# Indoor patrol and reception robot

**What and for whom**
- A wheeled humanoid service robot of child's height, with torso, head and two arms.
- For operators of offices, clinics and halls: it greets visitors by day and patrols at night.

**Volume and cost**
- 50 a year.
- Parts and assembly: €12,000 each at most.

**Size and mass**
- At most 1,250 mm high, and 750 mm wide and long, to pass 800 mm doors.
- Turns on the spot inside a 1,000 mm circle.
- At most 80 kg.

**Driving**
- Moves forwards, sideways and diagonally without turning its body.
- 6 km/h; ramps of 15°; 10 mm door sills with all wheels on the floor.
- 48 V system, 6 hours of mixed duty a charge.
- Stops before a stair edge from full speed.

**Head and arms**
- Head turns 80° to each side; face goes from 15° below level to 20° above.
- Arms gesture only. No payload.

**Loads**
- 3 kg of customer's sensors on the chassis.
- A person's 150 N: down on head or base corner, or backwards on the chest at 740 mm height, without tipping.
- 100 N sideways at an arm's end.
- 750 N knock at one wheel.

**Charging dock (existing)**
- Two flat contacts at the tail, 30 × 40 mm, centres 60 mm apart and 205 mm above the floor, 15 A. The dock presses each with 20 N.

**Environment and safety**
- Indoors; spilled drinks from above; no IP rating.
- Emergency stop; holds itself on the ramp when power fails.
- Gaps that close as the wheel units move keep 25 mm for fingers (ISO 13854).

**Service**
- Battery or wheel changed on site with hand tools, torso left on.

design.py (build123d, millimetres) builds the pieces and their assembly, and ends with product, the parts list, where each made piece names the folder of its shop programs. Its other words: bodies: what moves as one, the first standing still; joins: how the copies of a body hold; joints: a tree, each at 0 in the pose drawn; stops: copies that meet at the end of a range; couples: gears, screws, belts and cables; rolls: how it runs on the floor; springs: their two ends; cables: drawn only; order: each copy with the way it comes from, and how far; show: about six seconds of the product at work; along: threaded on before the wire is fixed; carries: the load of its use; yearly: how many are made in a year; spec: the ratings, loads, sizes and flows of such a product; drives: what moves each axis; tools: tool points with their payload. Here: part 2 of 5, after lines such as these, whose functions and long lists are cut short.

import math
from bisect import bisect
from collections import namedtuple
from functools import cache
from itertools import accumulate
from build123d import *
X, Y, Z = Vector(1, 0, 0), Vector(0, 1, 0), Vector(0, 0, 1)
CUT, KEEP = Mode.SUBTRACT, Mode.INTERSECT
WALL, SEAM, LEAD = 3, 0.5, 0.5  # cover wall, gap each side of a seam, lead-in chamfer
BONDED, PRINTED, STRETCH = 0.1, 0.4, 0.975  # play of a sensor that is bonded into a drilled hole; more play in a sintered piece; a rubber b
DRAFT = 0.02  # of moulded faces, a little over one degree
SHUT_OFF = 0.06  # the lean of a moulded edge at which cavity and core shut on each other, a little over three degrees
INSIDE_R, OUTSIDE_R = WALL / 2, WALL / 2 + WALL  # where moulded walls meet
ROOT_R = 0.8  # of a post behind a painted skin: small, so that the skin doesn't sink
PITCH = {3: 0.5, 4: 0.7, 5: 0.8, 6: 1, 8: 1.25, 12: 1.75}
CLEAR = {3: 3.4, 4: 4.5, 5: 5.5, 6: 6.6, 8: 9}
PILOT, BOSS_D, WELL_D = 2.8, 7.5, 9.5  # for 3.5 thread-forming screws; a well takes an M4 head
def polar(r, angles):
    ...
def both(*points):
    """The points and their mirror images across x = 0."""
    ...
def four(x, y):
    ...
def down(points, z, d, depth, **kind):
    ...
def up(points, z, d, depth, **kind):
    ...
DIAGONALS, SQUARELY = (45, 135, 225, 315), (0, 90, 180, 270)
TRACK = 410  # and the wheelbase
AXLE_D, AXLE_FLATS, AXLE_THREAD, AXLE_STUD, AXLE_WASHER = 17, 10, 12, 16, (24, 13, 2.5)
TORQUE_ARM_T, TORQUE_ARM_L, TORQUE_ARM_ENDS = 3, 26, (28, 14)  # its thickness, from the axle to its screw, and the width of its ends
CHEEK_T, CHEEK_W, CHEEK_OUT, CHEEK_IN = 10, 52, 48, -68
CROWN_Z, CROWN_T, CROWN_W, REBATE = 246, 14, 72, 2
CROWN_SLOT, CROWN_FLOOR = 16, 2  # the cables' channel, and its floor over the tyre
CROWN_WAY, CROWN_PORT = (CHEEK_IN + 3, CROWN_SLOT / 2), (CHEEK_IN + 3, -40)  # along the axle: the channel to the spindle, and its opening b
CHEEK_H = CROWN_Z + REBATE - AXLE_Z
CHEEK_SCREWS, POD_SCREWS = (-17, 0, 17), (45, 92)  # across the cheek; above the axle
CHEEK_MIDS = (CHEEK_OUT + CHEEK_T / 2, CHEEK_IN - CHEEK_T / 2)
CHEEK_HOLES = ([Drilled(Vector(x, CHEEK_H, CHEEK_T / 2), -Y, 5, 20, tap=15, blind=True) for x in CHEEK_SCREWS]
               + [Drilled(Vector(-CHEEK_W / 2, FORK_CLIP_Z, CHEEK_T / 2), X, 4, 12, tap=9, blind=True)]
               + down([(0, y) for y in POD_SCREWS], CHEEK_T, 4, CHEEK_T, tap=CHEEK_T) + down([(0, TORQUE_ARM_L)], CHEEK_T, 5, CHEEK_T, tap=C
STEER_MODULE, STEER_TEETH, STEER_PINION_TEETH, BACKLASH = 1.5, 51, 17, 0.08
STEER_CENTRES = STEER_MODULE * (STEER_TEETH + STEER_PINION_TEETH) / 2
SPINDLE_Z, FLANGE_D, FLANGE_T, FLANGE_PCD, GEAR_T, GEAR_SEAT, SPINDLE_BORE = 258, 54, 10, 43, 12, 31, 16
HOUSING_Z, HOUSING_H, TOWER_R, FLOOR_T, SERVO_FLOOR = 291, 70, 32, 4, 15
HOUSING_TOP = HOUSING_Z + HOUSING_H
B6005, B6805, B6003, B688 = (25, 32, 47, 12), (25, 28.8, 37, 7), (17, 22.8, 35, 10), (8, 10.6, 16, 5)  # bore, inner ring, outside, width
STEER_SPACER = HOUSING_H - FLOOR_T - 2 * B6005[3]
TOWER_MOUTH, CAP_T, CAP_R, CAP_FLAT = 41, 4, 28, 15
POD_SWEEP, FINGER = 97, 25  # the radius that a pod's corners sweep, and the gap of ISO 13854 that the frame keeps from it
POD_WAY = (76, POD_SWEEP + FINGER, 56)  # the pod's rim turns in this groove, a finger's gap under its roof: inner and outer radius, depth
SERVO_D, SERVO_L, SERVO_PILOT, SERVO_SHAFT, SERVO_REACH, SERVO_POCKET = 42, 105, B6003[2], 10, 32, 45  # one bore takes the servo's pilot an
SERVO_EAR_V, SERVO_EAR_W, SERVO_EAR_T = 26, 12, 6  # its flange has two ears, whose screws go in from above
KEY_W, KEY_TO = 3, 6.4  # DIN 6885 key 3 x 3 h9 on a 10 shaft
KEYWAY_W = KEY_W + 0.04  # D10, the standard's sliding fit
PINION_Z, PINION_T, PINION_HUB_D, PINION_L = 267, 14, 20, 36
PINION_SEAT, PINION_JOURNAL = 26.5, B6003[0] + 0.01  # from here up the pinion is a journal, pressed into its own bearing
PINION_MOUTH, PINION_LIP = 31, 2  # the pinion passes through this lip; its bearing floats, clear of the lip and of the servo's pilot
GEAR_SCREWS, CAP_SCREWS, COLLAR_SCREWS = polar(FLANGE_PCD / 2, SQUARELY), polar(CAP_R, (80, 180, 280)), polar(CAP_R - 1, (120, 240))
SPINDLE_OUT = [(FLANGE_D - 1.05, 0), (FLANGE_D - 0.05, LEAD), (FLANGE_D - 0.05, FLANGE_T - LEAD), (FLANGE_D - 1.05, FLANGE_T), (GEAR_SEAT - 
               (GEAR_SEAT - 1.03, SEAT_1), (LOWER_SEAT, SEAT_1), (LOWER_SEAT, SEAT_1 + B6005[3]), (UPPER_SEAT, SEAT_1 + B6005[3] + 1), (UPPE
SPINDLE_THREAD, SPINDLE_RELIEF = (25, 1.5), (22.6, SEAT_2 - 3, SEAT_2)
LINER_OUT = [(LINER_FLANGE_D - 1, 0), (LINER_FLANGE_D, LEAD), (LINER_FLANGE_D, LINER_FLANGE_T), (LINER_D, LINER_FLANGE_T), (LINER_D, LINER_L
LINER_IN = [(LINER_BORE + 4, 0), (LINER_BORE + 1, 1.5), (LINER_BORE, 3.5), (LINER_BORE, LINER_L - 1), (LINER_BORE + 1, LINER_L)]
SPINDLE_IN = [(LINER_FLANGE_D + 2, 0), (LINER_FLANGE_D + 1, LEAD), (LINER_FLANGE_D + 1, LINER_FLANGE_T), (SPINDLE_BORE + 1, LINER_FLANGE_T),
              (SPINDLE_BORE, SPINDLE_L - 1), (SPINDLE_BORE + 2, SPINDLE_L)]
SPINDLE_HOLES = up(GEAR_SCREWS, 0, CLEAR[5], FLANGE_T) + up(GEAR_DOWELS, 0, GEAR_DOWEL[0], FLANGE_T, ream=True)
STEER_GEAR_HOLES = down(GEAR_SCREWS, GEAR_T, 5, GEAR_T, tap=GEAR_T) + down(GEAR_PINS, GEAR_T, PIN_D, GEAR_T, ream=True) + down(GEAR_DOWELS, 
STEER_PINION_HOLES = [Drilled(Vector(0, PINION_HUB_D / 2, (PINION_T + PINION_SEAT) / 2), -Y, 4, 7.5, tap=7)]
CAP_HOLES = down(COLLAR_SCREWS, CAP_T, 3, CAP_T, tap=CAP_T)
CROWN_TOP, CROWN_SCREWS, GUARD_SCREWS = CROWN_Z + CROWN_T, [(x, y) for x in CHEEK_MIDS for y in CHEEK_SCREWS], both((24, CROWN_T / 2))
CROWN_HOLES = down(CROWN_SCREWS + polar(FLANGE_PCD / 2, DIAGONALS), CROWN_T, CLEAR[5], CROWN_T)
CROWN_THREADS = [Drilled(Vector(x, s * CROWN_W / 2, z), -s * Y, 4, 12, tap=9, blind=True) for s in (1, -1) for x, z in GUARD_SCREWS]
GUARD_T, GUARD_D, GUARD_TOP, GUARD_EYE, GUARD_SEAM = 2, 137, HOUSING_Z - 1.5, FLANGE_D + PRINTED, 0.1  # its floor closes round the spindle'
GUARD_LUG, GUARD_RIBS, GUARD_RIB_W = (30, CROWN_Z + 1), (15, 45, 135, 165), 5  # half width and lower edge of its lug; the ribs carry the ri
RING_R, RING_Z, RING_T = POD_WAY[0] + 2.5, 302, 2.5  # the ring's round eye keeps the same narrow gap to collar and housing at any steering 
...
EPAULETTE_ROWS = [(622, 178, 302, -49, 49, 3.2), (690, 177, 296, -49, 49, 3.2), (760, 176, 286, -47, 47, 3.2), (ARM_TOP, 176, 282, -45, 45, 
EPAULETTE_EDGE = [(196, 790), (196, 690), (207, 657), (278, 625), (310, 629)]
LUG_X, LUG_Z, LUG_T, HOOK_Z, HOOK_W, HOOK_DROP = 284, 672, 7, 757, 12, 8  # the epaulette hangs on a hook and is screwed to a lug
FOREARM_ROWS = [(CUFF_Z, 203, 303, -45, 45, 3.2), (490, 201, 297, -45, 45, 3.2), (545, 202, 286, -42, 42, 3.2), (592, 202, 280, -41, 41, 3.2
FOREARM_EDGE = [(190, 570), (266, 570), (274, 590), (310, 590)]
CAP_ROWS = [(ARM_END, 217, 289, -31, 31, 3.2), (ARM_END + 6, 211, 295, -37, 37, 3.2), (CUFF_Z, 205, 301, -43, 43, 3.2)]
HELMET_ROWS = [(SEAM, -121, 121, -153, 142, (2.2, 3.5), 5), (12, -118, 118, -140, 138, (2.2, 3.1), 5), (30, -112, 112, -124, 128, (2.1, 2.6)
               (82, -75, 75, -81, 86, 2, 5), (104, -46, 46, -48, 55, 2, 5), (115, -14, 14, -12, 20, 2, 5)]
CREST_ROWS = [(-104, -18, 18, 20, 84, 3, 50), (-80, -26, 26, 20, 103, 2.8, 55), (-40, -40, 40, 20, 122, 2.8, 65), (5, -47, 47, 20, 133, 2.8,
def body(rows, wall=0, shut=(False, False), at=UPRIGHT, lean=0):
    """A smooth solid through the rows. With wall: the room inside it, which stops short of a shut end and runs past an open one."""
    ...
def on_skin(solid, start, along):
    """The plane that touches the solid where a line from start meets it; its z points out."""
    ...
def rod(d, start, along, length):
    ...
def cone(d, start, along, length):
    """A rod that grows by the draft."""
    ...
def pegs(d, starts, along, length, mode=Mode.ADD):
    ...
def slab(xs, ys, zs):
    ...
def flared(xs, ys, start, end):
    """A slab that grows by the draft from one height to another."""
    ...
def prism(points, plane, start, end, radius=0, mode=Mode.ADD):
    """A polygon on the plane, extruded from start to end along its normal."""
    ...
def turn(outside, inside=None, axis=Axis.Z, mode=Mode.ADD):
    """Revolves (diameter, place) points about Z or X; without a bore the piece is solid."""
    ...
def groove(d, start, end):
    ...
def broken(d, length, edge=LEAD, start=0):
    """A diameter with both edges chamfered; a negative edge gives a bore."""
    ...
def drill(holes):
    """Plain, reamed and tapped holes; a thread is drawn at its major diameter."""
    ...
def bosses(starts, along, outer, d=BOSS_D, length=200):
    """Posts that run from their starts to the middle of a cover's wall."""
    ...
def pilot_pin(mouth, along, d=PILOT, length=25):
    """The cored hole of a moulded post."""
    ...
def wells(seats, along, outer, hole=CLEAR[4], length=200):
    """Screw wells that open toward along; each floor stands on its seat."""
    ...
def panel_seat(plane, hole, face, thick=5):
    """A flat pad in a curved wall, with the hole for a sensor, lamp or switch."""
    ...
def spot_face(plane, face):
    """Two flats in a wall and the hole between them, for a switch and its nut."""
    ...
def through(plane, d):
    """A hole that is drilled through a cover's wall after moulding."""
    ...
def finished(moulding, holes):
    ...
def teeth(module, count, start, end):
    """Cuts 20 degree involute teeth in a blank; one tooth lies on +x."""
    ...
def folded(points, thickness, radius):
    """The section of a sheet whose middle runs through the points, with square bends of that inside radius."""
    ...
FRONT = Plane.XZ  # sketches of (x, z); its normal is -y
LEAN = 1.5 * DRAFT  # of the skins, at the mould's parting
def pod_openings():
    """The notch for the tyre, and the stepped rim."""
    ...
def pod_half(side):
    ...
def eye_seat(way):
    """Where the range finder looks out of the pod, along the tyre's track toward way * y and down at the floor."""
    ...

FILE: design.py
def eye_holes(way):
    seat = eye_seat(way)
    return [through(Plane(seat.origin + seat.x_dir * s * (EYES[1] - EYES[0]) / 2, z_dir=seat.z_dir), EYE_D) for s in (1, -1)]


def make_pod_inner():
    return pod_half(-1)


def make_pod_outer_a():
    return finished(pod_half(1), eye_holes(-1))


def make_pod_outer_b():
    return finished(pod_half(1), eye_holes(1))


def collar_gap():
    """The steering housing passes here."""
    top = COLLAR_OUT[-1][1]
    with BuildPart() as gap:
        with BuildSketch(Plane.XY.offset(top)):
            Polygon([(x, -y) for x, y in COLLAR_GAP] + COLLAR_GAP[::-1], align=None)
        extrude(amount=top - PLATE_Z, dir=-Z, taper=-math.degrees(math.atan(SHUT_OFF)))
    return gap.part


def make_pod_collar():
    top = HOUSING_TOP + CAP_T
    with BuildPart() as collar:
        with BuildSketch(Plane.XZ) as wall:
            Polygon([(d / 2, z) for d, z in COLLAR_OUT + COLLAR_IN[::-1]], align=None)
            for outer, inner, bulges in zip(COLLAR_OUT[1:], COLLAR_IN[1:], (True, True, False, False, True)):
                for (d, z), radius in zip((outer, inner) if bulges else (inner, outer), (OUTSIDE_R, INSIDE_R)):
                    fillet(wall.vertices().sort_by_distance((d / 2, z))[0], radius)
        revolve(axis=Axis.Z)
        add(collar_gap(), mode=CUT)
        pegs(8.5, [(x, y, top) for x, y in CAP_SCREWS], Z, WALL, CUT)
        pegs(CLEAR[3], [(x, y, top) for x, y in COLLAR_SCREWS], Z, WALL, CUT)
    return collar.part


def facet(a, b, c):
    """The plane through three points of the nose; its z points out."""
    normal = (Vector(b) - Vector(a)).cross(Vector(c) - Vector(a)).normalized()
    return Plane(a, z_dir=normal if normal.dot(Vector(a) - Vector(0, -100, 350)) > 0 else -normal)


NOSE_FRONT, NOSE_SLOPE = facet(NOSE_CHIN, NOSE_BROW, Vector(NOSE_BROW) + X), facet(NOSE_BROW, NOSE_CREST, Vector(NOSE_BROW) + X)


@cache
def nose_body(grow=0):
    """The faceted middle of the base, with rounded edges."""
    sides = [facet(*[(s * x, y, z) for x, y, z in corners]) for s in (1, -1) for corners in ((NOSE_CHIN, NOSE_BROW, NOSE_JAW), (NOSE_BROW, NOSE_CREST, NOSE_TEMPLE))]
    flanks = [Plane((s * NOSE_X, 0, NOSE_TEMPLE[2]), z_dir=(s, 0, DRAFT)) for s in (1, -1)]
    with BuildPart() as nose:
        add(slab((-NOSE_X, NOSE_X), (-340, 40), (250, BASE_TOP - NOSE_R)))
        for plane in (NOSE_FRONT, NOSE_SLOPE, *sides, *flanks):
            split(bisect_by=plane.offset(-NOSE_R), keep=Keep.BOTTOM)
        offset(amount=NOSE_R + grow, kind=Kind.ARC)
    return nose.part


@cache
def fender_bodies(wall=0):
    """The front left fender, along the diagonal, and the skirt behind it."""
    return [body(FENDER_ROWS, wall, (False, True), FENDER_WAY, LEAN), body(SKIRT_ROWS, wall, (False, True), Plane((0, 0, 0), -Y, Z), LEAN)]


@cache
def nose_seats():
    return on_skin(nose_body(), (0, -400, NOSE_SONAR_Z), Y), on_skin(nose_body(), (0, LAMP_Y, 600), -Z)


@cache
def fender_seat():
    return on_skin(fender_bodies()[0], (300, -300, FENDER_SONAR_Z), (-1, 1, 0))


def pod_arch(side):
    """The room over a front pod that fender and nose leave free, so that a finger's gap stays round its rim at full bump."""
    foot = 150
    height = FENDER_EDGE[1] - foot
    return Solid.make_cone(PLATE_SCALLOP + SHUT_OFF * height, PLATE_SCALLOP, height, Plane((side * TRACK / 2, -TRACK / 2, foot)))


@cache
def nose_openings():
    """Below the nose's front edge, and below its flanks, where the steering units pass; a tongue reaches down for the fender's rear screw."""
    (_, rear, low), (_, front, high) = FENDER_SCREWS
    edge = NOSE_EDGE + [(180, NOSE_EDGE[-1][1]), (180, 200)]
    with BuildPart() as openings:
        prism([(-x, z) for x, z in edge[::-1]] + edge, FRONT, -40, 400)
        add([pod_arch(1), pod_arch(-1)])
        prism([(40, 200), (40, high), (11 - rear, high), (9 - rear, low), (-9 - rear, low), (-11 - rear, high), (-12 - front, high), (-186, 412), (-199, 200)], Plane.YZ, -180, 180)
    return openings.part


NOSE_SEATS = [(x, -y, DECK_TOP) for x, y in both(*NOSE_WELLS)]


@cache
def nose_moulding():
    with BuildPart() as nose:
        add(nose_body())
        add([nose_body(-WALL), nose_openings()], mode=CUT)
        with BuildSketch(Plane.XY.offset(BASE_TOP)):  # the coaming
            for grow, mode in zip(COAMING[::-1], (Mode.ADD, CUT)):
                for x, y in (NOSE_OPENING, NOSE_RELIEF):
                    RectangleRounded(2 * (x + grow), 2 * (y + grow), 4 + grow, mode=mode)
            with Locations((0, -NOSE_GATE)):
                Circle(GATE_PAD_D / 2)
        extrude(amount=COAMING_H)
        split(bisect_by=Plane.XZ.offset(SEAM), keep=Keep.TOP)
        for opening in (NOSE_OPENING, NOSE_RELIEF):
            prism(four(*opening), Plane.XY, BASE_TOP - 10, BASE_TOP + 1, 4, CUT)
        wells(NOSE_SEATS, Z, nose_body(-WALL / 2))
        for (x, y, z), width in zip(FENDER_SCREWS, TAB_WIDTHS):  # tabs that tie the fenders to it
            add([slab((s * (NOSE_X - 2), s * (x + 7)), (-y - width / 2, -y + width / 2), (z, z + TAB_T)) for s in (1, -1)])
            pegs(4, [(x, -y, z), (-x, -y, z)], Z, TAB_T, CUT)
    return nose.part


def nose_holes():
    return [through(seat, d) for seat, d in zip(nose_seats(), (SONAR_D, PANEL_HOLE))]


def make_nose_cover():
    """The tail is the same piece, with the isolator in the lamp's place"""
    return finished(nose_moulding(), nose_holes())


@cache
def fender_openings():
    """All that lies below the fender's stepped edge."""
    low, (skirt, skirt_y, skirt_end) = FENDER_EDGE[0], SKIRT_EDGE
    with BuildPart() as openings:
        add(pod_arch(1))
        prism([(40, 150), (40, skirt), (-skirt_y, skirt), (-skirt_end, low), (-330, low), (-330, 150)], Plane.YZ, -50, 330)
    return openings.part


def fender_blend(wall=0):
    """Fender and skirt as one, with the crease between them and the edge of the tip rounded."""
    inner = NOSE_X - 4
    with BuildPart() as blend:
        add(fender_bodies(wall))
        add([slab((-200, inner), (-100, 40), (0, 500)), slab((-200, 300), (-300, 40), (0, 300)), slab((200, 300), (-300, -200), (0, FENDER_EDGE[0] - 5))], mode=CUT)  # the rounds run out past the cover's edges
        for near, radius in (((163, -61, 388), INSIDE_R + wall), ((240, -240, 412), OUTSIDE_R - wall)):
            fillet(blend.edges().sort_by_distance(near)[0], radius)
    return blend.part


@cache
def fender_shell():
    with BuildPart() as shell:
        add(fender_blend())
        add(fender_blend(WALL), mode=CUT)
        add(fender_openings(), mode=CUT)
        add(slab((100, 300), (-SEAM, -300), (200, 500)), mode=KEEP)
    return shell.part


@cache
def fender_moulding():
    posts = [(x, -y, z + TAB_T) for x, y, z in FENDER_SCREWS]
    inside = lambda points, z: [(x, -y, z) for x, y in (in_plan(*point) for point in points)]
    (foot_d, foot_bore), standing, catching = FENDER_FOOT, inside(FENDER_FEET, DECK_TOP), inside(CATCH_SCREWS, CATCH_Z)
    with BuildPart() as fender:
        add(fender_shell())
        add(nose_body(SEAM), mode=CUT)
        for post, middle in zip(posts, fender_bodies(WALL / 2)[::-1]):
            bosses([post], Z, middle)
        middle, room = fender_bodies(WALL / 2)[0], fender_bodies(WALL)[0]  # its feet on the deck, and the posts of its catch
        bosses(standing, Z, middle, foot_d)
        bosses(catching, Z, middle)
        fillet(fender.edges().filter_by(GeomType.BSPLINE).filter_by(lambda edge: edge.is_closed), ROOT_R)
        add([pilot_pin(post, Z) & hollow for post, hollow in zip(posts, fender_bodies(WALL)[::-1])], mode=CUT)
        add([pilot_pin(foot, Z, foot_bore, 45) & room for foot in standing] + [pilot_pin(post, Z) & room for post in catching], mode=CUT)
    return fender.part


def make_fender_a():
    return finished(fender_moulding(), [through(fender_seat(), SONAR_D)])


def make_fender_b():
    with BuildPart() as fender:
        add(mirror(make_fender_a(), Plane.YZ, mode=Mode.PRIVATE))
    return fender.part


def make_fender_catch():
    """Screwed into the fender's tip, it slides under the deck's horns"""
    with BuildPart() as catch:
        with BuildSketch() as outline:
            Polygon(CATCH_HALF + [(u, -v) for u, v in CATCH_HALF[::-1]], align=None)
            fillet(outline.vertices(), 2)
            with Locations(CATCH_SCREWS):
                Circle(4 / 2, mode=CUT)
        extrude(amount=CATCH_T)
    return catch.part


# ---------------------------------------------------------------- covers that each robot has once, too few for a mould: sintered in PA12 and painted
@cache
def belly_body(wall=0):
    """The tub under the chassis, scalloped for the tyres; its plan is given at the rim."""
    inset = wall + DRAFT * (BELLY_RIM - BELLY_Z - wall)
    with BuildPart() as tub:
        with BuildSketch(Plane.XY.offset(BELLY_Z + wall)) as plan:
            Rectangle(2 * (BELLY_X - inset), 2 * (BELLY_Y - inset))
            with Locations(four(TRACK / 2, TRACK / 2)):
                Circle(BELLY_SCALLOP + inset, mode=CUT)
            fillet(plan.vertices(), 12 - inset)
        extrude(amount=APRON_Z[0] - BELLY_Z, taper=-math.degrees(math.atan(DRAFT)))
        fillet(tub.edges().group_by(Axis.Z)[0], 8 - wall)
    return tub.part


def belly_openings():
    """What is left above the rim are aprons that reach up into the base covers."""
    return [flared((5 - BELLY_X, BELLY_X - 5), (-PLATE_Y - 4, 40), BELLY_RIM, 400), flared((-220, 220), (-100, 40), APRON_Z[1], 400)]


BELLY_SEATS = [(x, y, PLATE_Z) for x, y in BELLY_POINTS if y < 0]
CONTACT_SEATS = [Plane((x, HOLDER_Y, CONTACT_Z), X, Y) for x in (CONTACT_X, -CONTACT_X)]


@cache
def make_belly_front():
    with BuildPart() as belly:
        add(belly_body())
        add([belly_body(WALL), *belly_openings()], mode=CUT)
        split(bisect_by=Plane.XZ.offset(SEAM), keep=Keep.TOP)
        wells(BELLY_SEATS, -Z, belly_body(WALL / 2))
    return belly.part


def make_belly_rear():
    """The front half's shape, with a window before each charging contact; no lead goes to it."""
    with BuildPart() as belly:
        add(make_belly_front())
        with BuildSketch(FRONT.offset(HOLDER_Y)), Locations(both((CONTACT_X, CONTACT_Z))):
            RectangleRounded(CONTACT[0] + 2, CONTACT[1] + 2, 4)
        extrude(amount=BELLY_Y - HOLDER_Y, mode=CUT)
    return belly.part


def make_contact_holder():
    """Hangs under the chassis plate, and holds each charging contact in a pocket of its own behind the belly's windows"""
    (width, height), (inner, outer), (foot_x, foot_y, foot_t), back = HOLDER, HOLDER_WEB, HOLDER_FOOT, HOLDER_Y - WALL
    with BuildPart() as holder:
        with BuildSketch(FRONT.offset(-back)), Locations((0, CONTACT_Z)):
            RectangleRounded(width, height, 6)
        extrude(amount=-WALL - HOLDER_RIM)
        add(slab((-outer, outer), (back, HOLDER_Y), (CONTACT_Z, PLATE_Z)))
        for s in (1, -1):
            prism([(back, CONTACT_Z - height / 2), (back, PLATE_Z), (foot_y, PLATE_Z), (foot_y, PLATE_Z - foot_t), (back - WALL, CONTACT_Z - height / 2)], Plane.YZ, *sorted((s * inner, s * outer)))
            add(slab((s * inner, s * foot_x), (foot_y, PLATE_Y), (PLATE_Z - foot_t, PLATE_Z)))
        with BuildSketch(*CONTACT_SEATS):
            RectangleRounded(CONTACT[0] + 2 * PRINTED, CONTACT[1] + 2 * PRINTED, 3)
        extrude(amount=HOLDER_RIM, mode=CUT)
        pegs(CONTACT_SLEEVE[0] + PRINTED, [plane.from_local_coords(spot) for plane in CONTACT_SEATS for spot in CONTACT_STUDS], -Y, WALL, CUT)
        pegs(CLEAR[4], [(x, y, PLATE_Z) for x, y in HOLDER_SCREWS], -Z, foot_t, CUT)
    return holder.part


def roofed(solid, *limits):
    """Trims flat ends to a shallow roof on the torso's seam; each limit is a point of the ridge, and the way that the end looks."""
    for point, way in limits:
        for s in (1, -1):
            solid = solid.split(Plane(point, z_dir=way + s * DRAFT * Y), Keep.BOTTOM)
    return solid


@cache
def torso_bodies(wall=0):
    """Trunk, chest, the waist in front, and a pad at each shoulder."""
    inset = wall + 0.2
    chest = roofed(body(CHEST_ROWS, wall, (True, True), lean=LEAN), ((0, 0, CHEST_TOP - inset), Z), ((0, 0, CHEST_FOOT + inset), -Z))
    waist = body(WAIST_ROWS, wall, (False, True), lean=LEAN).split(Plane((0, -56, WAIST_TOP - wall), z_dir=Z - DRAFT * Y), Keep.BOTTOM)
    pad = roofed(body(PAD_ROWS, wall, (True, True), Plane((0, 0, 0), X, -Y), LEAN), ((PAD_X - inset, 0, 0), X))
    return [body(TRUNK_ROWS, wall, lean=LEAN), chest, waist, pad, pad.rotate(Axis.Z, 180)]


def torso_openings():
    return [rod(NECK_D + 1.8 * FELT[1], (0, 0, LID_TOP), Z, 80), rod(CUP_D + 6, (-200, 0, SHOULDER_Z), X, 400)]


@cache
def torso_shell():
    with BuildPart() as torso:
        for solid in torso_bodies():
            add(solid)
        for room in torso_bodies(WALL) + torso_openings():
            add(room, mode=CUT)
    return torso.part


@cache
def torso_seats():
    """Chest button, stop button, brake release button."""
    return [on_skin(torso_bodies()[1], (0, s * 400, z), -s * Y).offset(-0.5) for s, z in ((-1, BUTTON_Z), (1, STOP_Z), (1, RELEASE_Z))]


RIB_FACE = COLUMN / 2 + RIB_T
FLANK_SEATS, BACK_SEATS = [(x, -RIB_FACE, z) for x, z in FLANK_SCREWS], [(x, RIB_FACE, z) for x, z in BACK_SCREWS]


def flank_straps():
    with BuildPart() as straps:
        with BuildSketch(FRONT.offset(RIB_FACE)):
            for x, z in FLANK_SCREWS:
                SlotCenterPoint((STRAP_SPLAY * x, (z + CHEST_FOOT) / 2), (x, z), STRAP_W)
        extrude(amount=100)
        add(body(TRUNK_ROWS, -STRAP_H, lean=LEAN), mode=KEEP)
        for room in (body(TRUNK_ROWS, WALL / 2, lean=LEAN), *torso_bodies(WALL / 2)[1:3]):
            add(room, mode=CUT)
    return straps.solids()


def chest_ridges():
    """From each shoulder pad a ridge runs forward and fades into the chest's brow, so that the top is dished between them."""
    with BuildPart() as ridges:
        add(body(RIDGE_ROWS, at=Plane((0, 0, 0), -Y, Z)))
        for room in torso_bodies(WALL / 2)[1::2]:
            add(room, mode=CUT)
        mirror(about=Plane.YZ)
    return ridges.solids()


@cache
def make_chest_shell():
    length = -SCANNER_BACK - RIB_FACE
    with BuildPart() as chest:
        add(torso_shell())
        split(bisect_by=Plane.XZ.offset(SEAM), keep=Keep.TOP)
        add(flank_straps())
        add(chest_ridges())
        wells(FLANK_SEATS, -Y, torso_bodies(WALL / 2)[0])
        for x, z in SCANNER_SCREWS:  # sleeves for the scanner bracket's screws
            add(cone(11, (x, -RIB_FACE, z), -Y, length))
            add(cone(CLEAR[4], (x, SCANNER_BACK, z), Y, length), mode=CUT)
        pegs(LEAD_HOLE, [(LIDAR_LEAD[0], -60, LIDAR_LEAD[1])], -Y, 20, CUT)
        spot_face(torso_seats()[0], BUTTON_D + 1)
    return chest.part


def make_back_shell():
    """Wells, fan grille, air inlet and the seats of the two buttons"""
    middle = torso_bodies(WALL / 2)[0]
    fan_posts = [(x, FAN_Y, FAN_Z + z) for x, z in four(25, 25)]
    with BuildPart() as back:
        add(torso_shell())
        split(bisect_by=Plane.XZ.offset(-SEAM), keep=Keep.BOTTOM)
        wells(BACK_SEATS, Y, middle)
        bosses(fan_posts, Y, middle)
        add([rod(PILOT, post, Y, 14) & torso_bodies(WALL)[0] for post in fan_posts], mode=CUT)
        with BuildSketch(Plane.XZ.offset(-FAN_Y)):
            with Locations((0, FAN_Z)), GridLocations(0, 7, 1, 7):
                SlotOverall(38, 3.5)
            with Locations((0, 498)), GridLocations(56, 7, 2, 4):
                SlotOverall(48, 3.5)
        extrude(amount=-20, mode=CUT)
        for plane in torso_seats()[1:]:
            spot_face(plane, BUTTON_D + 1)
    return back.part


# ---------------------------------------------------------------- also sintered: the gear guard, and the painted covers of arms and head
@cache
def make_gear_guard_a():
    """Half of a closed pan round the greased steering gears. Its ribs carry the black ring that fills the pod's mouth up to the rim, so that no gap opens or closes there as the pod steers."""
    step, r, (lug_x, lug_z) = max(pod_openings(), key=lambda solid: solid.center().Z), GUARD_D / 2, GUARD_LUG
    under_collar, post = COLLAR_OUT[0][1] - WALL, RING_R + 4
    with BuildPart() as hollow:
        turn([(2 * POD_SWEEP, RING_Z - 1), (2 * POD_SWEEP, POD_RIM[1])], [(2 * post, RING_Z - 1), (2 * post, POD_RIM[1])])
        add(step.moved(Pos(0, 0, -RING_T)), mode=CUT)
    with BuildPart() as guard:
        turn([(2 * POD_SWEEP, RING_Z), (2 * POD_SWEEP, POD_RIM[1] + 1)], [(2 * RING_R, RING_Z), (2 * RING_R, POD_RIM[1] + 1)])
        add([step, hollow.part], mode=CUT)
        add(body(POD_ROWS, WALL + SEAM, at=LYING, lean=LEAN), mode=KEEP)
        turn([(GUARD_D, CROWN_TOP), (GUARD_D, GUARD_TOP)], [(GUARD_EYE, CROWN_TOP), (GUARD_EYE, CROWN_TOP + GUARD_T), (GUARD_D - 2 * GUARD_T, CROWN_TOP + GUARD_T), (GUARD_D - 2 * GUARD_T, GUARD_TOP)])
        rib = [(r - 1, CROWN_TOP + 4), (post - 0.2, under_collar - 4), (post - 0.2, RING_Z + 1), (RING_R + 0.2, RING_Z + 1), (RING_R + 0.2, under_collar), (r - 1, under_collar)]
        for angle in GUARD_RIBS:
            prism(rib, Plane.XZ.rotated((0, 0, angle)), -GUARD_RIB_W / 2, GUARD_RIB_W / 2)
        add(slab((-lug_x, lug_x), (CROWN_W / 2, CROWN_W / 2 + WALL), (lug_z, CROWN_TOP)))
        pegs(CLEAR[4], [(x, CROWN_W / 2, CROWN_Z + z) for x, z in GUARD_SCREWS], Y, WALL, CUT)
        split(bisect_by=Plane.XZ.offset(-GUARD_SEAM), keep=Keep.BOTTOM)
        with BuildSketch(Plane.XY.offset(CROWN_TOP)), Locations([(x, 0) for x in CHEEK_MIDS]):  # it slides in past the heads of the cheek screws; the crown closes these slots
            SlotCenterToCenter(2 * CHEEK_SCREWS[-1], 9.3, rotation=90)
        extrude(amount=5.5, mode=CUT)
    return guard.part


def make_gear_guard_b():
    with BuildPart() as guard:
        add(mirror(make_gear_guard_a(), Plane.XZ, mode=Mode.PRIVATE))
    return guard.part

def make_upper_arm():
    """The black core of the arm, with its hub toward the torso."""
    room = body(CORE_ROWS, WALL, (False, True))
    seats = [(BONE_X, y, SHOULDER_Z + z) for y, z in CORE_SCREWS]
    with BuildPart() as arm:
        add(body(CORE_ROWS))
        add(rod(ARM_HUB_D, (ARM_HUB_X, 0, SHOULDER_Z), X, BONE_X - ARM_HUB_X - 4))
        add(slab((270, LUG_X + 5), (-7, 7), (LUG_Z - LUG_T, LUG_Z)))  # carries the epaulette
        add([room, rod(ARM_HUB_D - 2 * WALL - 4, (ARM_HUB_X + WALL, 0, SHOULDER_Z), X, 70)], mode=CUT)
        pegs(ARM_SHAFT_D + 1, [(150, 0, SHOULDER_Z)], X, 140, CUT)
        bosses(seats, -X, body(CORE_ROWS, WALL / 2, (False, True)))
        pegs(PILOT, seats, -X, 12, CUT)
        pegs(10, seats, X, 60, CUT)
        pegs(4, [(LUG_X, 0, LUG_Z)], -Z, LUG_T, CUT)
        add(slab((260, 280), (-HOOK_W / 2 - PRINTED, HOOK_W / 2 + PRINTED), (HOOK_Z - PRINTED, HOOK_Z + 2 * HOOK_DROP)), mode=CUT)  # takes the epaulette's hook
    return arm.part


def make_epaulette():
    """The white plate round the shoulder."""
    behind_wall = CORE_ROWS[-1][2] - WALL - PRINTED
    with BuildPart() as plate:
        add(body(EPAULETTE_ROWS))
        add(body(EPAULETTE_ROWS, WALL), mode=CUT)
        prism(EPAULETTE_EDGE + [(310, 600), (160, 600), (160, 790)], FRONT, -70, 70, 6, CUT)
        add(slab((LUG_X - 5, 310), (-5, 5), (LUG_Z, LUG_Z + 16)) & body(EPAULETTE_ROWS, WALL / 2))
        pegs(PILOT, [(LUG_X, 0, LUG_Z)], Z, 12, CUT)
        add(slab((behind_wall - 4, 310), (-HOOK_W / 2, HOOK_W / 2), (HOOK_Z, HOOK_Z + 6)) & body(EPAULETTE_ROWS, WALL / 2))
        add(slab((behind_wall - 4, behind_wall), (-HOOK_W / 2, HOOK_W / 2), (HOOK_Z - HOOK_DROP, HOOK_Z)))
    return plate.part


def make_forearm():
    with BuildPart() as forearm:
        add(body(FOREARM_ROWS))
        add(body(FOREARM_ROWS, WALL), mode=CUT)
        prism(FOREARM_EDGE + [(310, 610), (190, 610)], FRONT, -70, 70, 3, CUT)
        add(slab((190, 310), (-60, 60), (ELBOW_Z - WALL, ELBOW_Z)) & body(FOREARM_ROWS, WALL / 2))  # bulkhead under the elbow
        add(slab((BONE_X - 0.3, BONE_X + BONE_T + 0.3), (-BONE_W / 2 - 0.3, BONE_W / 2 + 0.3), (500, 600)), mode=CUT)
    return forearm.part


def make_wrist_cap():
    end = (BONE_X + BONE_T / 2, 0, SHOULDER_Z - BONE_L)
    _, x0, x1, y0, y1, n = FOREARM_ROWS[0]
    spigot = [(z, x0 + WALL + 0.6, x1 - WALL - 1.6, y0 + WALL + 0.6, y1 - WALL - 0.6, n) for z in (CUFF_Z - 3, CUFF_Z + 4)]
    with BuildPart() as cap:
        add([body(CAP_ROWS), body(spigot)])
        add(body([(ARM_END + WALL, 220, 286, -28, 28, n), (CUFF_Z + 5, x0 + 7, x1 - 8, y0 + 7, y1 - 7, n)]), mode=CUT)
        wells([end], -Z, slab((190, 310), (-60, 60), (ARM_END + 1, 500)))
    return cap.part


def make_neck_sleeve():
    """A socket for the head, with a tongue over each end of its slot."""
    ball = lambda r: Solid.make_sphere(r, Plane((0, 0, HEAD_Z), Y, X))
    foot, (lug_w, lug_y, lug_z) = PAN_GEAR_Z + PAN_GEAR_T, PAN_LUG
    with BuildPart() as sleeve:
        prism(four(TONGUE_W / 2, TONGUE_Y), Plane.XY, NECK_Z, HEAD_Z - 60, 26)
        add(ball(HEAD_R + HEAD_GAP + 4), mode=KEEP)
        pegs(NECK_D, [(0, 0, NECK_Z)], Z, 60)
        add([ball(HEAD_R + HEAD_GAP), rod(NECK_D - 2 * WALL - 2, (0, 0, POST_Z + 4), Z, 60), rod(NECK_D - 2 * WALL, (0, 0, NECK_Z), Z, POST_Z + 1 - NECK_Z)], mode=CUT)
        prism(four(COLUMN / 2 + 0.4, COLUMN / 2 + 0.4), Plane.XY, NECK_Z, NECK_Z + 20, mode=CUT)
        add(slab((-lug_w / 2, lug_w / 2), (lug_y, NECK_D / 2 - 1), (lug_z, POST_Z + 2)))  # keeps a forced head from wringing its cables
        pegs(BOSS_D, [(x, y, foot) for x, y in SLEEVE_SCREWS], Z, 15)
        pegs(PILOT, [(x, y, foot) for x, y in SLEEVE_SCREWS], Z, 12, CUT)
    return sleeve.part


def visor_path(inset=0):
    """The visor's inner face seen from above, from its middle to one end: (start, heading, radius, angle) of each arc, and where the straight piece after the last one ends."""
    arcs, point, heading = [], Vector(0, inset - HEAD_R), 0
    for radius, angle in VISOR_BENDS:
        arcs.append((point, heading, radius - inset, angle))
        point += X.rotate(Axis.Z, heading + angle / 2) * 2 * (radius - inset) * math.sin(math.radians(angle / 2))
        heading += angle
        point += X.rotate(Axis.Z, heading) * VISOR_FLAT
    return arcs, point + X.rotate(Axis.Z, heading) * VISOR_TAIL


def visor_plan(inset):
    """The plan of the face behind the visor."""
    arcs, end = visor_path(inset)
    with BuildSketch() as plan:
        with BuildLine():
            for k, (start, heading, radius, angle) in enumerate(arcs):
                arc = JernArc(start, X.rotate(Axis.Z, heading), radius, angle)
                Line(arc @ 1, arcs[k + 1][0] if k + 1 < len(arcs) else end)
            Polyline(end, (end.X + 4, 10), (0, 10))
            mirror(about=Plane.YZ)
        make_face()
    return plan.sketch


def visor_stations(count=24):
    """Along the visor's half: length from the middle on its inner face, the point, the outward normal, and the heights of its edges."""
    arcs, end = visor_path()
    lengths = [radius * math.radians(angle) for _, _, radius, angle in arcs]
    whole = sum(lengths) + len(arcs) * VISOR_FLAT + VISOR_TAIL
    for run in (whole * k / count for k in range(count + 1)):
        k = int(run > lengths[0] + VISOR_FLAT)
        (start, heading, radius, angle), along = arcs[k], run - k * (lengths[0] + VISOR_FLAT)
        turned = min(math.degrees(along / radius), angle)
        way = X.rotate(Axis.Z, heading + turned)
        point = start + X.rotate(Axis.Z, heading + turned / 2) * 2 * radius * math.sin(math.radians(turned / 2)) + way * max(0, along - lengths[k])
        yield run, point, way.rotate(Axis.Z, -90), VISOR_CORNER * max(0, (run - whole + 45) / 45) ** 3, RIM_Z - point.Y * math.tan(math.radians(RIM_SLOPE)) - 1


def visor_shape(inset):
    """All that lies within the visor's outline, square to its face."""
    stations = list(visor_stations())[:-1 if inset else None]
    panes = [[point + normal * out + Z * z for out, z in ((-10, low + inset), (6, low + inset), (6, high - inset), (-10, high - inset))] for _, point, normal, low, high in stations]
    return Solid.make_loft([Wire.make_polygon(pane) for pane in [[Vector(-p.X, p.Y, p.Z) for p in pane] for pane in panes[:0:-1]] + panes])


@cache
def head_body(wall, face):
    """Half of the head: a ball with a flat boss for each ear. The face fills out toward the visor, and runs straight up behind it."""
    with BuildPart() as head:
        if face:
            add(body([(z, -x, x, -y, y, n) for z, x, y, n in FACE_ROWS], wall, (False, True)))
            extrude(Plane.XY.offset(wall) * visor_plan(wall), 110, dir=Z)
            if wall:
                extrude(visor_plan(3 * wall), wall + 1, both=True)
        else:
            Sphere(HEAD_R - wall)
        split(bisect_by=RIM.offset(wall), keep=Keep.BOTTOM)
        for s in (1, -1):
            pegs(2 * (EAR_BOSS_R - wall), [(s * (100 - wall), 0, 0)], s * X, 36)
        add(slab((wall - HEAD_FLAT, HEAD_FLAT - wall), (2, -200) if face else (-2, 200), (-200, 200)), mode=KEEP)
    return head.part


def head_half(face):
    way = -Y if face else Y
    with BuildPart() as half:
        add(head_body(0, face))
        add(head_body(WALL, face), mode=CUT)
        add(slab((-200, 200), (way.Y * SEAM / 2, -way.Y * 10), (-200, 200)), mode=CUT)
        prism([(s * SLOT_W / 2, y) for s, y in ((1, SLOT_Y[0]), (1, SLOT_Y[1]), (-1, SLOT_Y[1]), (-1, SLOT_Y[0]))], Plane.XY, -140, -60, 3, CUT)
        for s in (1, -1):
            ear = Vector(s * HEAD_FLAT, 0, 0) + way * EAR_SCREW_Y
            pegs(BOSS_D, [ear], -s * X, 14)
            pegs(PILOT, [ear], -s * X, 12, CUT)
            pegs(20, [(s * HEAD_FLAT, 0, 0)], -s * X, 10, CUT)
    return half.part


def make_visor():
    """Smoked acrylic, bent hot over a form."""
    with BuildPart() as visor:
        extrude(Plane.XY.offset(-5) * visor_plan(-VISOR_T), 110, dir=Z)
        extrude(Plane.XY.offset(-5) * visor_plan(0), 110, dir=Z, mode=CUT)
        add(visor_shape(0), mode=KEEP)
    return visor.part


def make_face_shell():
    middle = head_body(WALL / 2, True)
    on_carrier, on_skull = [(x, -CARRIER_FACE, z) for x, z in FACE_SCREWS], [(x, 0, z) for x, z in SKULL_SCREWS]
    with BuildPart() as face:
        add(head_half(True))
        add(visor_shape(VISOR_FRAME), mode=CUT)
        bosses(on_carrier + on_skull, -Y, middle)
        pegs(PILOT, on_carrier + on_skull, -Y, 14, CUT)
        with BuildSketch(Plane.XZ.offset(95)):
            with Locations([(0, z) for z in MIC_SLITS]):
                SlotOverall(14, 2.5)
        extrude(amount=40, mode=CUT)
    return face.part


def make_skull_shell():
    """The back of the head"""
    middle = head_body(WALL / 2, False)
    on_helmet = [(x, HELMET_TAB_Y, z) for x, z in HELMET_SCREWS]
    side, y, z = HELMET_SIDE_SCREW
    with BuildPart() as skull:
        add(head_half(False))
        for s in (1, -1):
            wells([(s * side, y, z)], s * X, slab((1 - HEAD_FLAT, HEAD_FLAT - 1), (0, 100), (0, 100)), 4, 30)
        wells([(x, 0, z) for x, z in SKULL_SCREWS], Y, middle, 4)
        wells(on_helmet, Y, middle)
    return skull.part


@cache
def helmet_bodies(wall=0):
    return [body(HELMET_ROWS, wall, (True, True), Plane(RIM.origin, RIM.z_dir, RIM.y_dir)), body(CREST_ROWS, wall, (True, True), Plane(RIM.origin, RIM.y_dir, RIM.z_dir))]


@cache
def helmet_seats():
    lamps = [on_skin(helmet_bodies()[0], RIM.from_local_coords((s * 200, y, h)), -s * X).offset(0.3) for s in (1, -1) for h, y in HELMET_LAMPS]
    return Plane(RIM.from_local_coords((0, CREST_ROWS[0][0] - 2, HELMET_CAMERA_H)), z_dir=-RIM.y_dir), lamps


def crest_ribs():
    (x0, y0), (x1, y1) = CREST_RIB
    with BuildPart() as ribs:
        with BuildSketch(RIM.offset(HELMET_CAMERA_H)):
            for s in (1, -1):
                SlotCenterPoint((s * (x0 + x1) / 2, (y0 + y1) / 2), (s * x1, y1), 3 * CREST_RIB_H)
        extrude(amount=80)
        add(body(CREST_ROWS, -CREST_RIB_H, at=Plane(RIM.origin, RIM.y_dir, RIM.z_dir)), mode=KEEP)
    return ribs.solids()


def make_helmet():
    dome, crest = helmet_bodies()
    camera, lamps = helmet_seats()
    _, x0, x1, y0, y1, n, mid = HELMET_ROWS[0]
    with BuildPart() as helmet:
        add([dome, crest])
        add(crest_ribs())
        for room in helmet_bodies(WALL):
            add(room, mode=CUT)
        add(body([(h, x0 + 11, x1 - 11, y0 + 20, y1 - 13, n, mid) for h in (-5, 8)], at=Plane(RIM.origin, RIM.z_dir, RIM.y_dir)), mode=CUT)  # leaves a flange at the rim
        for s in (1, -1):
            pegs(2 * EAR_BOSS_R + 2, [(s * 99, 0, 0)], s * X, 40, CUT)
        for x, z in HELMET_SCREWS:  # posts that reach down between the skull and the head cheeks
            add(slab((x - 5, x + 5), (HELMET_POST_Y, HELMET_TAB_Y), (0, 140)) & helmet_bodies(WALL / 2)[0])
            add(slab((x - 5, x + 5), (HELMET_POST_Y, HELMET_TAB_Y), (z - 6, 20)))
            pegs(CLEAR[4], [(x, HELMET_POST_Y, z)], Y, HELMET_TAB_Y - HELMET_POST_Y, CUT)
        x, y, z = HELMET_SIDE_SCREW
        for s in (1, -1):  # and one behind each ear
            add(slab((s * (x - 12), s * x), (y - 5, y + 5), (z - 6, 140)) & helmet_bodies(WALL / 2)[0])
            pegs(PILOT, [(s * x, y, z)], -s * X, 12, CUT)
        panel_seat(camera, HELMET_CAMERA_D + PRINTED, HELMET_CAMERA_D + 5, 14)
        for lamp in lamps:
            panel_seat(lamp, LAMP_D + PRINTED, LAMP_D + 3)
    return helmet.part


SPEAKER_SEAT = 22


def make_ear():
    """A black disc that holds a speaker behind a grille."""
    with BuildPart() as ear:
        with BuildSketch(Plane.XZ):
            with BuildLine():
                Polyline((0, EAR_T), (0, 0), (EAR_R, 0), (EAR_R, 9))
                ThreePointArc((EAR_R, 9), (EAR_R - 5, 18.5), (EAR_R - 15, 24))
                ThreePointArc((EAR_R - 15, 24), (26, EAR_T - 1), (0, EAR_T))
            make_face()
        revolve(axis=Axis.Z)
        turn([(2 * (EAR_R - WALL), 0), (2 * (EAR_R - WALL), 9), (2 * (EAR_R - 7), 16), (2 * (EAR_R - 16), 21), (SPEAKER[0] + 6, 24), (SPEAKER[0] + 6, 16), (SPEAKER[0] + 0.4, 16), (SPEAKER[0] + 0.4, SPEAKER_SEAT),
              (SPEAKER[0] - 6, SPEAKER_SEAT), (SPEAKER[0] - 6, 24.5)], mode=CUT)
        pegs(2.5, [(x, y, 20) for x, y in [(0, 0), *polar(8, range(0, 360, 60)), *polar(16, range(0, 360, 30))]], Z, 12, CUT)
        wells([(x, 0, 0) for x in (EAR_SCREW_Y, -EAR_SCREW_Y)], Z, slab((-70, 70), (-70, 70), (0, 24.3)), 4)
    return ear.part


# ---------------------------------------------------------------- fork, steering and suspension
def axle_hole(play):
    """The section of the axle's ends, M12 with two flats, and so much play."""
    with BuildSketch() as hole:
        Circle((AXLE_THREAD + play) / 2)
        Rectangle(AXLE_FLATS + play, AXLE_D, mode=KEEP)
    return hole.sketch


def make_torque_arm():
    """Steel, under each axle nut: it spreads the nut's load, takes the flats' torque to a screw in the cheek, and keeps the axle in its slot"""
    big, small = (width / 2 for width in TORQUE_ARM_ENDS)
    with BuildPart() as arm:
        with BuildSketch():
            Circle(big)
            Polygon((big, 0), (small, TORQUE_ARM_L), (-small, TORQUE_ARM_L), (-big, 0), align=None)
            with Locations((0, TORQUE_ARM_L)):
                Circle(small)
                Circle(CLEAR[5] / 2, mode=CUT)
            add(axle_hole(0.2), mode=CUT)
        extrude(amount=TORQUE_ARM_T)
    return arm.part


def make_fork_cheek():
    """Its origin is the axle, which goes into the open slot from below."""
    slot = AXLE_FLATS + 0.3
    with BuildPart() as cheek:
        with BuildSketch():
            Circle(CHEEK_W / 2)
            Rectangle(CHEEK_W, CHEEK_H, align=(Align.CENTER, Align.MIN))
            add(axle_hole(0.3), mode=CUT)
            Rectangle(slot, CHEEK_W, align=(Align.CENTER, Align.MAX), mode=CUT)
            Polygon((0, 12 - CHEEK_W / 2), (-slot, -CHEEK_W / 2 - 4), (slot, -CHEEK_W / 2 - 4), align=None, mode=CUT)  # lead-in
        extrude(amount=CHEEK_T)
        drill(CHEEK_HOLES)
    return cheek.part


def crown_outline():
    with BuildSketch() as outline:
        x0, x1, y = CHEEK_IN - CHEEK_T, CHEEK_OUT + CHEEK_T, CROWN_W / 2
        Polygon((x0, -CHEEK_W / 2), (-y, -y), (y, -y), (x1, -CHEEK_W / 2), (x1, CHEEK_W / 2), (y, y), (-y, y), (x0, CHEEK_W / 2), align=None)
        fillet(outline.vertices(), 2)
    return outline.sketch


def crown_slot(start, end):
    with BuildSketch() as slot, Locations(((start + end) / 2, 0)):
        SlotOverall(end - start, CROWN_SLOT)
    return slot.sketch


def make_fork_crown():
    with BuildPart() as crown:
        extrude(crown_outline(), CROWN_T)
        pegs(FLANGE_D, [(0, 0, CROWN_T)], -Z, CROWN_Z + CROWN_T - SPINDLE_Z, CUT)
        add([slab((CHEEK_OUT, 100), (-50, 50), (0, REBATE)), slab((-100, CHEEK_IN), (-50, 50), (0, REBATE))], mode=CUT)
        extrude(Plane.XY.offset(CROWN_FLOOR) * crown_slot(*CROWN_WAY), CROWN_T, mode=CUT)
        extrude(crown_slot(*CROWN_PORT), CROWN_FLOOR, mode=CUT)
        drill(CROWN_HOLES + CROWN_THREADS)
        pegs(COUNTERBORE_D, [(x, y, 0) for x, y in polar(FLANGE_PCD / 2, DIAGONALS)], Z, COUNTERBORE, CUT)
    return crown.part


def make_steering_spindle():
    """M25 x 1.5 for a KMK 5 locknut; the wheel's cables pass through it."""
    with BuildPart() as spindle:
        turn(SPINDLE_OUT, SPINDLE_IN)
        groove(*SPINDLE_RELIEF)
        drill(SPINDLE_HOLES)
    return spindle.part


def make_cable_bush():
    with BuildPart() as bush:
        turn(LINER_OUT, LINER_IN)
    return bush.part


def tip_d(module, count):
    return module * (count + 2)


STEER_GEAR_OUT, STEER_GEAR_IN = broken(tip_d(STEER_MODULE, STEER_TEETH), GEAR_T), broken(GEAR_SEAT, GEAR_T, -LEAD)
STEER_PINION_OUT = (broken(tip_d(STEER_MODULE, STEER_PINION_TEETH), PINION_T) + [(PINION_HUB_D, PINION_T)] + broken(PINION_HUB_D, PINION_SEAT)[2:]
                    + [(PINION_JOURNAL, PINION_SEAT)] + broken(PINION_JOURNAL, PINION_L)[2:])
STEER_PINION_IN = broken(SERVO_SHAFT, PINION_L, -LEAD)
PAN_GEAR_OUT, PAN_GEAR_IN = broken(tip_d(PAN_MODULE, PAN_TEETH), PAN_GEAR_T), broken(SHOULDER_D, PAN_GEAR_T, -LEAD)
PAN_PINION_OUT = broken(PAN_HUB_D, PAN_HUB + 1)[:2] + [(PAN_HUB_D, PAN_HUB)] + broken(tip_d(PAN_MODULE, PAN_PINION_TEETH), PAN_GEAR_T + 1, start=PAN_HUB)
PAN_PINION_IN = broken(PAN_SHAFT, PAN_HUB + PAN_GEAR_T + 1, -0.3)
# Spacers between paired bearings: outside, bore, length.
SPACERS = {"steering outer": (46.8, 41, STEER_SPACER), "steering inner": (31, 25.1, STEER_SPACER), "cartridge outer": (36.8, 33, CUP_SPACER), "cartridge inner": (28.6, 25.1, CUP_SPACER)}


def make_steering_gear():
    with BuildPart() as gear:
        turn(STEER_GEAR_OUT, STEER_GEAR_IN)
        teeth(STEER_MODULE, STEER_TEETH, 0, GEAR_T)
        drill(STEER_GEAR_HOLES)
    return gear.part


def make_steering_pinion():
    with BuildPart() as pinion:
        turn(STEER_PINION_OUT, STEER_PINION_IN)
        teeth(STEER_MODULE, STEER_PINION_TEETH, 0, PINION_T)
        add(slab((0, KEY_TO), (-KEYWAY_W / 2, KEYWAY_W / 2), (0, PINION_L)), mode=CUT)
        drill(STEER_PINION_HOLES)
    return pinion.part


def spacer_profiles(kind):
    outside, bore, length = SPACERS[kind]
    return broken(outside, length, 0.3), broken(bore, length, -0.3)


def spacer(kind):
    with BuildPart() as ring:
        turn(*spacer_profiles(kind))
    return ring.part


def make_steering_outer_spacer():
    return spacer("steering outer")


CENTRING_D, CENTRING_W = SPACERS["steering outer"][1] - 1, 4
CENTRED_OUT, CENTRED_IN = spacer_profiles("steering inner")
CENTRED_OUT[2:2] = [(CENTRED_OUT[1][0], (STEER_SPACER - CENTRING_W) / 2), *broken(CENTRING_D, CENTRING_W, start=(STEER_SPACER - CENTRING_W) / 2), (CENTRED_OUT[1][0], (STEER_SPACER + CENTRING_W) / 2)]


def make_steering_inner_spacer():
    """Its collar centres it in the outer spacer to 0.5, so that the spindle's chamfer finds it."""
    with BuildPart() as ring:
        turn(CENTRED_OUT, CENTRED_IN)
    return ring.part


def housing_outline():
    """Tangents round the bearing tower, the two guide bosses and the springs' boss."""
    circles = [(Vector(0, 0), TOWER_R), (Vector(GUIDES[1]), GUIDE_BOSS_R), (Vector(SPRING_U, 0), SPRING_BOSS_R), (Vector(GUIDES[0]), GUIDE_BOSS_R)]
    pairs = list(zip(circles, circles[1:] + circles))
    normals = [(b - a).normalized().rotate(Axis.Z, -math.degrees(math.acos((r - s) / (b - a).length))) for (a, r), (b, s) in pairs]
    with BuildSketch() as outline:
        with BuildLine():
            for ((a, r), (b, s)), normal, following in zip(pairs, normals, normals[1:] + normals):
                side = Line(a + normal * r, b + normal * s)
                TangentArc(side @ 1, b + following * s, tangent=side % 1)
        make_face()
    return outline.sketch


def servo_ears(play):
    with BuildSketch() as ears:
        SlotCenterToCenter(2 * SERVO_EAR_V, SERVO_EAR_W + play, rotation=90)
    return ears.sketch


def make_steering_housing():
    """Carries the bearings of spindle and pinion and the servo, bridges the pod's rim, and slides on two guide rods between its springs."""
    with BuildPart() as servo_way:
        turn([(PINION_MOUTH, 0), (PINION_MOUTH, PINION_LIP), (SERVO_PILOT, PINION_LIP), (SERVO_PILOT, SERVO_FLOOR - LEAD), (SERVO_PILOT + 2 * LEAD, SERVO_FLOOR), (SERVO_POCKET, SERVO_FLOOR), (SERVO_POCKET, HOUSING_H)])
        extrude(Plane.XY.offset(SERVO_FLOOR) * servo_ears(1), HOUSING_H - SERVO_FLOOR)
    with BuildPart() as housing:
        extrude(housing_outline(), GUIDE_H, dir=Z)
        add(slab((-TOWER_R - 1, GUIDE_STEP), (-60, 60), (HOUSING_H, GUIDE_H)), mode=CUT)
        turn([(TOWER_MOUTH, 0), (TOWER_MOUTH, FLOOR_T), (B6005[2], FLOOR_T), (B6005[2], HOUSING_H - LEAD), (B6005[2] + 2 * LEAD, HOUSING_H)], mode=CUT)
        add(servo_way.part.moved(Pos(STEER_CENTRES, 0)), mode=CUT)
        turn([(2 * POD_WAY[1], 0), (2 * POD_WAY[1], POD_WAY[2])], [(2 * POD_WAY[0], 0), (2 * POD_WAY[0], POD_WAY[2])], mode=CUT)
        drill(down([(SPRING_U, 0)], GUIDE_H, SPRING_POCKET, GUIDE_TOP - SPRING_Z, ream=True) + up([(SPRING_U, 0)], 0, SPRING_POCKET, REBOUND_Z - HOUSING_Z, ream=True))
        drill(GUIDE_BORES + HOUSING_TOP_HOLES + HOUSING_FOOT_HOLES)
    return housing.part


def make_bearing_cap():
    with BuildPart() as cap:
        with BuildSketch():
            Circle(TOWER_R + 4)
            with Locations((CAP_FLAT, 0)):
                Rectangle(40, 80, align=(Align.MIN, Align.CENTER), mode=CUT)
            Circle(CAP_R)
            Circle(TOWER_MOUTH / 2, mode=CUT)
        extrude(amount=CAP_T)
        drill(CAP_HOLES + down(CAP_SCREWS, CAP_T, CLEAR[4], CAP_T))
    return cap.part


def make_guide_rod():
    with BuildPart() as guide:
        turn(GUIDE_OUT)
        drill(GUIDE_HOLES)
    return guide.part


def tube(outside, bore, length):
    with BuildPart() as piece:
        turn([(outside, 0), (outside, length)], [(bore, 0), (bore, length)])
    return piece.part


def make_suspension_spring():
    return tube(SPRING_D, SPRING_D - 2 * SPRING_WIRE, SPRING_L)


def make_rebound_spring():
    """The same spring under the housing, where it is squeezed less."""
    return tube(SPRING_D, SPRING_D - 2 * SPRING_WIRE, REBOUND_L)


# ---------------------------------------------------------------- chassis and torso frame
def make_chassis_plate():
    with BuildPart() as plate:
        with BuildSketch() as outline:
            Rectangle(2 * PLATE_X, 2 * PLATE_Y)
            with Locations(four(TRACK / 2, TRACK / 2)):
                Circle(PLATE_SCALLOP, mode=CUT)
            fillet(outline.vertices(), 6)
            RectangleRounded(*PLATE_WINDOW, 4, mode=CUT)
            with Locations(both((PLATE_SLOT_X, 0))):
                SlotOverall(*PLATE_SLOT, rotation=90, mode=CUT)
        extrude(amount=PLATE_T)
        drill(PLATE_HOLES)
    return plate.part


def make_deck():
    half = [(x, -y) for x, y in DECK_CORNER] + DECK_CORNER[::-1]
    with BuildPart() as deck:
        with BuildSketch() as outline:
            Polygon(half + [(-x, -y) for x, y in half], align=None)
            fillet(outline.vertices(), 3)
            for x, y, width, height in DECK_WINDOWS:
                with Locations((x, y)):
                    RectangleRounded(width, height, 12, mode=CUT)
            with Locations(PORTS):
                Circle(CLEAR[6] / 2, mode=CUT)
        extrude(amount=DECK_T)
        drill(DECK_HOLES)
    return deck.part

def hat(rise):
    """A hat section along y; its web lies on z = 0."""
    x, z = HAT_IN + HAT_T / 2, HAT_T / 2
    with BuildPart() as piece:
        extrude(Plane.XZ * folded([(-HAT_OUT, rise), (-x, rise), (-x, z), (x, z), (x, rise), (HAT_OUT, rise)], HAT_T, HAT_R), HAT_L / 2, both=True)
        pegs(HAT_HOLE, [(x, y, rise - HAT_T) for x, y in HAT_SCREWS], Z, 2 * HAT_T, CUT)
        with BuildSketch(Plane.XY.offset(rise)), Locations(four(HAT_OUT, HAT_L / 2)):
            RegularPolygon(HAT_CORNER, 4)
        extrude(amount=HAT_T, both=True, mode=CUT)
    return piece.part


TRAY_RISE, BRIDGE_RISE = PLATE_Z - HAT_T / 2 - (BATTERY_Z - HAT_T), PLATE_TOP + HAT_T / 2 - BRIDGE_Z


def make_battery_tray():
    """Hangs under the chassis plate: with the belly off and its plug pulled, the battery comes out downward."""
    return hat(TRAY_RISE)


def make_electronics_bridge():
    """Holds the battery down and carries both boards."""
    with BuildPart() as bridge:
        add(hat(BRIDGE_RISE))
        pegs(STANDOFF_D, [(x, y, 0) for x, y in STANDOFFS], Z, HAT_T, CUT)
    return bridge.part


def make_battery_pad():
    with BuildPart() as pad:
        with BuildSketch():
            RectangleRounded(*PAD[:2], 4)
        extrude(amount=PAD[2])
    return pad.part


def bare_board():
    with BuildPart() as board:
        with BuildSketch():
            Rectangle(*BOARD)
            with Locations(BOARD_HOLES):
                Circle(3.2 / 2, mode=CUT)
        extrude(amount=BOARD_T)
    return board.part


def make_power_board():
    return bare_board()


def make_motion_board():
    return bare_board()


def make_column():
    """Aluminium section 40 x 40 with four screw ports."""
    with BuildPart() as column:
        with BuildSketch():
            RectangleRounded(COLUMN, COLUMN, COLUMN_R)
            Circle(COLUMN_BORE / 2, mode=CUT)
            with Locations(PORTS):
                Circle((6 - PITCH[6]) / 2, mode=CUT)
        extrude(amount=COLUMN_L)
        drill(COLUMN_HOLES)
    return column.part


def make_torso_rib():
    x, z, width, height = RIB_WINDOW
    with BuildPart() as rib:
        with BuildSketch():
            RectangleRounded(RIB_W, RIB_H, 6, align=(Align.CENTER, Align.MIN))
            with Locations(both((x - 6, z - RIB_Z))):
                RectangleRounded(width, height, 10, mode=CUT)
            with Locations([(0, z - RIB_Z) for z in RIB_BOLTS]):
                Circle(CLEAR[5] / 2, mode=CUT)
        extrude(amount=RIB_T)
        drill(RIB_HOLES)
    return rib.part


def make_shoulder_floor():
    with BuildPart() as floor:
        with BuildSketch():
            RectangleRounded(2 * SIDE_OUT, SIDE, 2)
            with Locations(PORTS):
                Circle(CLEAR[6] / 2, mode=CUT)
            with Locations(both((58, 0))):
                RectangleRounded(50, 36, 12, mode=CUT)
        extrude(amount=BOX_T)
        drill(BOX_HOLES)
    return floor.part


def make_shoulder_side():
    with BuildPart() as side:
        with BuildSketch():
            Rectangle(SIDE, SIDE)
            Circle(CUP_MOUTH / 2, mode=CUT)
        extrude(amount=SIDE_T)
        drill(SIDE_HOLES)
    return side.part


def make_shoulder_deck():
    half = [(24, -LID_FRONT), (50, -SIDE / 2), (SIDE_OUT, -SIDE / 2), (SIDE_OUT, SIDE / 2)]
    with BuildPart() as lid:
        with BuildSketch() as outline:
            Polygon(half + [(-x, y) for x, y in half[::-1]], align=None)
            fillet(outline.vertices(), 2)
            Circle(CUP_MOUTH / 2, mode=CUT)
        extrude(amount=BOX_T)
        drill(LID_HOLES)
    return lid.part


def make_scanner_bracket():
    """The black floor and back of the waist recess; its origin is the corner behind the bend."""
    depth, height, t = SCANNER_BACK - SCANNER_Y, SCANNER_TOP - SCANNER_Z, BRACKET_T
    with BuildPart() as bracket:
        extrude(Plane.YZ * folded([(-depth, t / 2), (-t / 2, t / 2), (-t / 2, height)], t, t), SCANNER_W / 2, both=True)
        with BuildSketch(Plane.XY.offset(-1)):
            with Locations((0, SCANNER_W / 2 - depth)):
                Circle(SCANNER_W / 2)
                Rectangle(SCANNER_W, depth, align=(Align.CENTER, Align.MIN))
        extrude(amount=height + 2, mode=KEEP)
        pegs(CLEAR[3], [(x, LIDAR_Y - SCANNER_BACK + y, 0) for x, y in LIDAR_SCREWS], Z, t, CUT)
        pegs(CLEAR[4], [(x, 0, z - SCANNER_Z) for x, z in SCANNER_SCREWS], -Y, t, CUT)
        pegs(LEAD_HOLE, [(LIDAR_LEAD[0], 0, LIDAR_LEAD[1] - SCANNER_Z)], -Y, t, CUT)
    return bracket.part


def make_charging_contact():
    """Two brass studs M4 are brazed into blind holes in its back, so that its face stays flat for the dock"""
    with BuildPart() as contact:
        with BuildSketch():
            RectangleRounded(*CONTACT[:2], 3)
        extrude(amount=CONTACT[2])
        pegs(4, [(x, y, CONTACT[2] / 2) for x, y in CONTACT_STUDS], -Z, CONTACT[2] / 2 + CONTACT_STUD_L)
    return contact.part


# ---------------------------------------------------------------- shoulders, neck and head frame
def make_bearing_cartridge():
    with BuildPart() as cup:
        turn(CUP_OUT, CUP_IN)
        drill(CUP_HOLES)
    return cup.part


def make_cartridge_outer_spacer():
    return spacer("cartridge outer")


def make_cartridge_inner_spacer():
    return spacer("cartridge inner")


def make_shoulder_shaft():
    with BuildPart() as shaft:
        turn(ARM_SHAFT_OUT, ARM_SHAFT_IN)
        groove(*ARM_SHAFT_CLIP)
        add(slab((0, KEY_TO), (-KEYWAY_W / 2, KEYWAY_W / 2), (-CLIP_LAND, KEYED_L)), mode=CUT)
        drill(ARM_SHAFT_HOLES)
    return shaft.part


def make_arm_bone():
    """Its origin is the shoulder axis."""
    middle, length, width = BONE_SLOT
    with BuildPart() as bone:
        with BuildSketch():
            Circle(BONE_W / 2)
            Rectangle(BONE_W, BONE_L, align=(Align.CENTER, Align.MAX))
            with Locations((0, middle)):
                SlotOverall(length, width, rotation=90, mode=CUT)
        extrude(amount=BONE_T)
        drill(BONE_HOLES)
    return bone.part


def make_neck_spindle():
    with BuildPart() as spindle:
        turn(NECK_OUT, NECK_IN)
        groove(*NECK_CLIP)
        drill(NECK_HOLES)
    return spindle.part


def make_pan_gear():
    with BuildPart() as gear:
        turn(PAN_GEAR_OUT, PAN_GEAR_IN)
        teeth(PAN_MODULE, PAN_TEETH, 0, PAN_GEAR_T)
        drill(PAN_GEAR_HOLES)
    return gear.part


def make_pan_pinion():
    with BuildPart() as pinion:
        turn(PAN_PINION_OUT, PAN_PINION_IN)
        teeth(PAN_MODULE, PAN_PINION_TEETH, PAN_HUB, PAN_HUB + PAN_GEAR_T + 1)
        drill(PAN_PINION_HOLES)
    return pinion.part


def make_neck_post():
    with BuildPart() as post:
        Box(COLUMN, COLUMN, POST_L, align=(Align.CENTER, Align.CENTER, Align.MIN))
        drill(POST_HOLES)
    return post.part
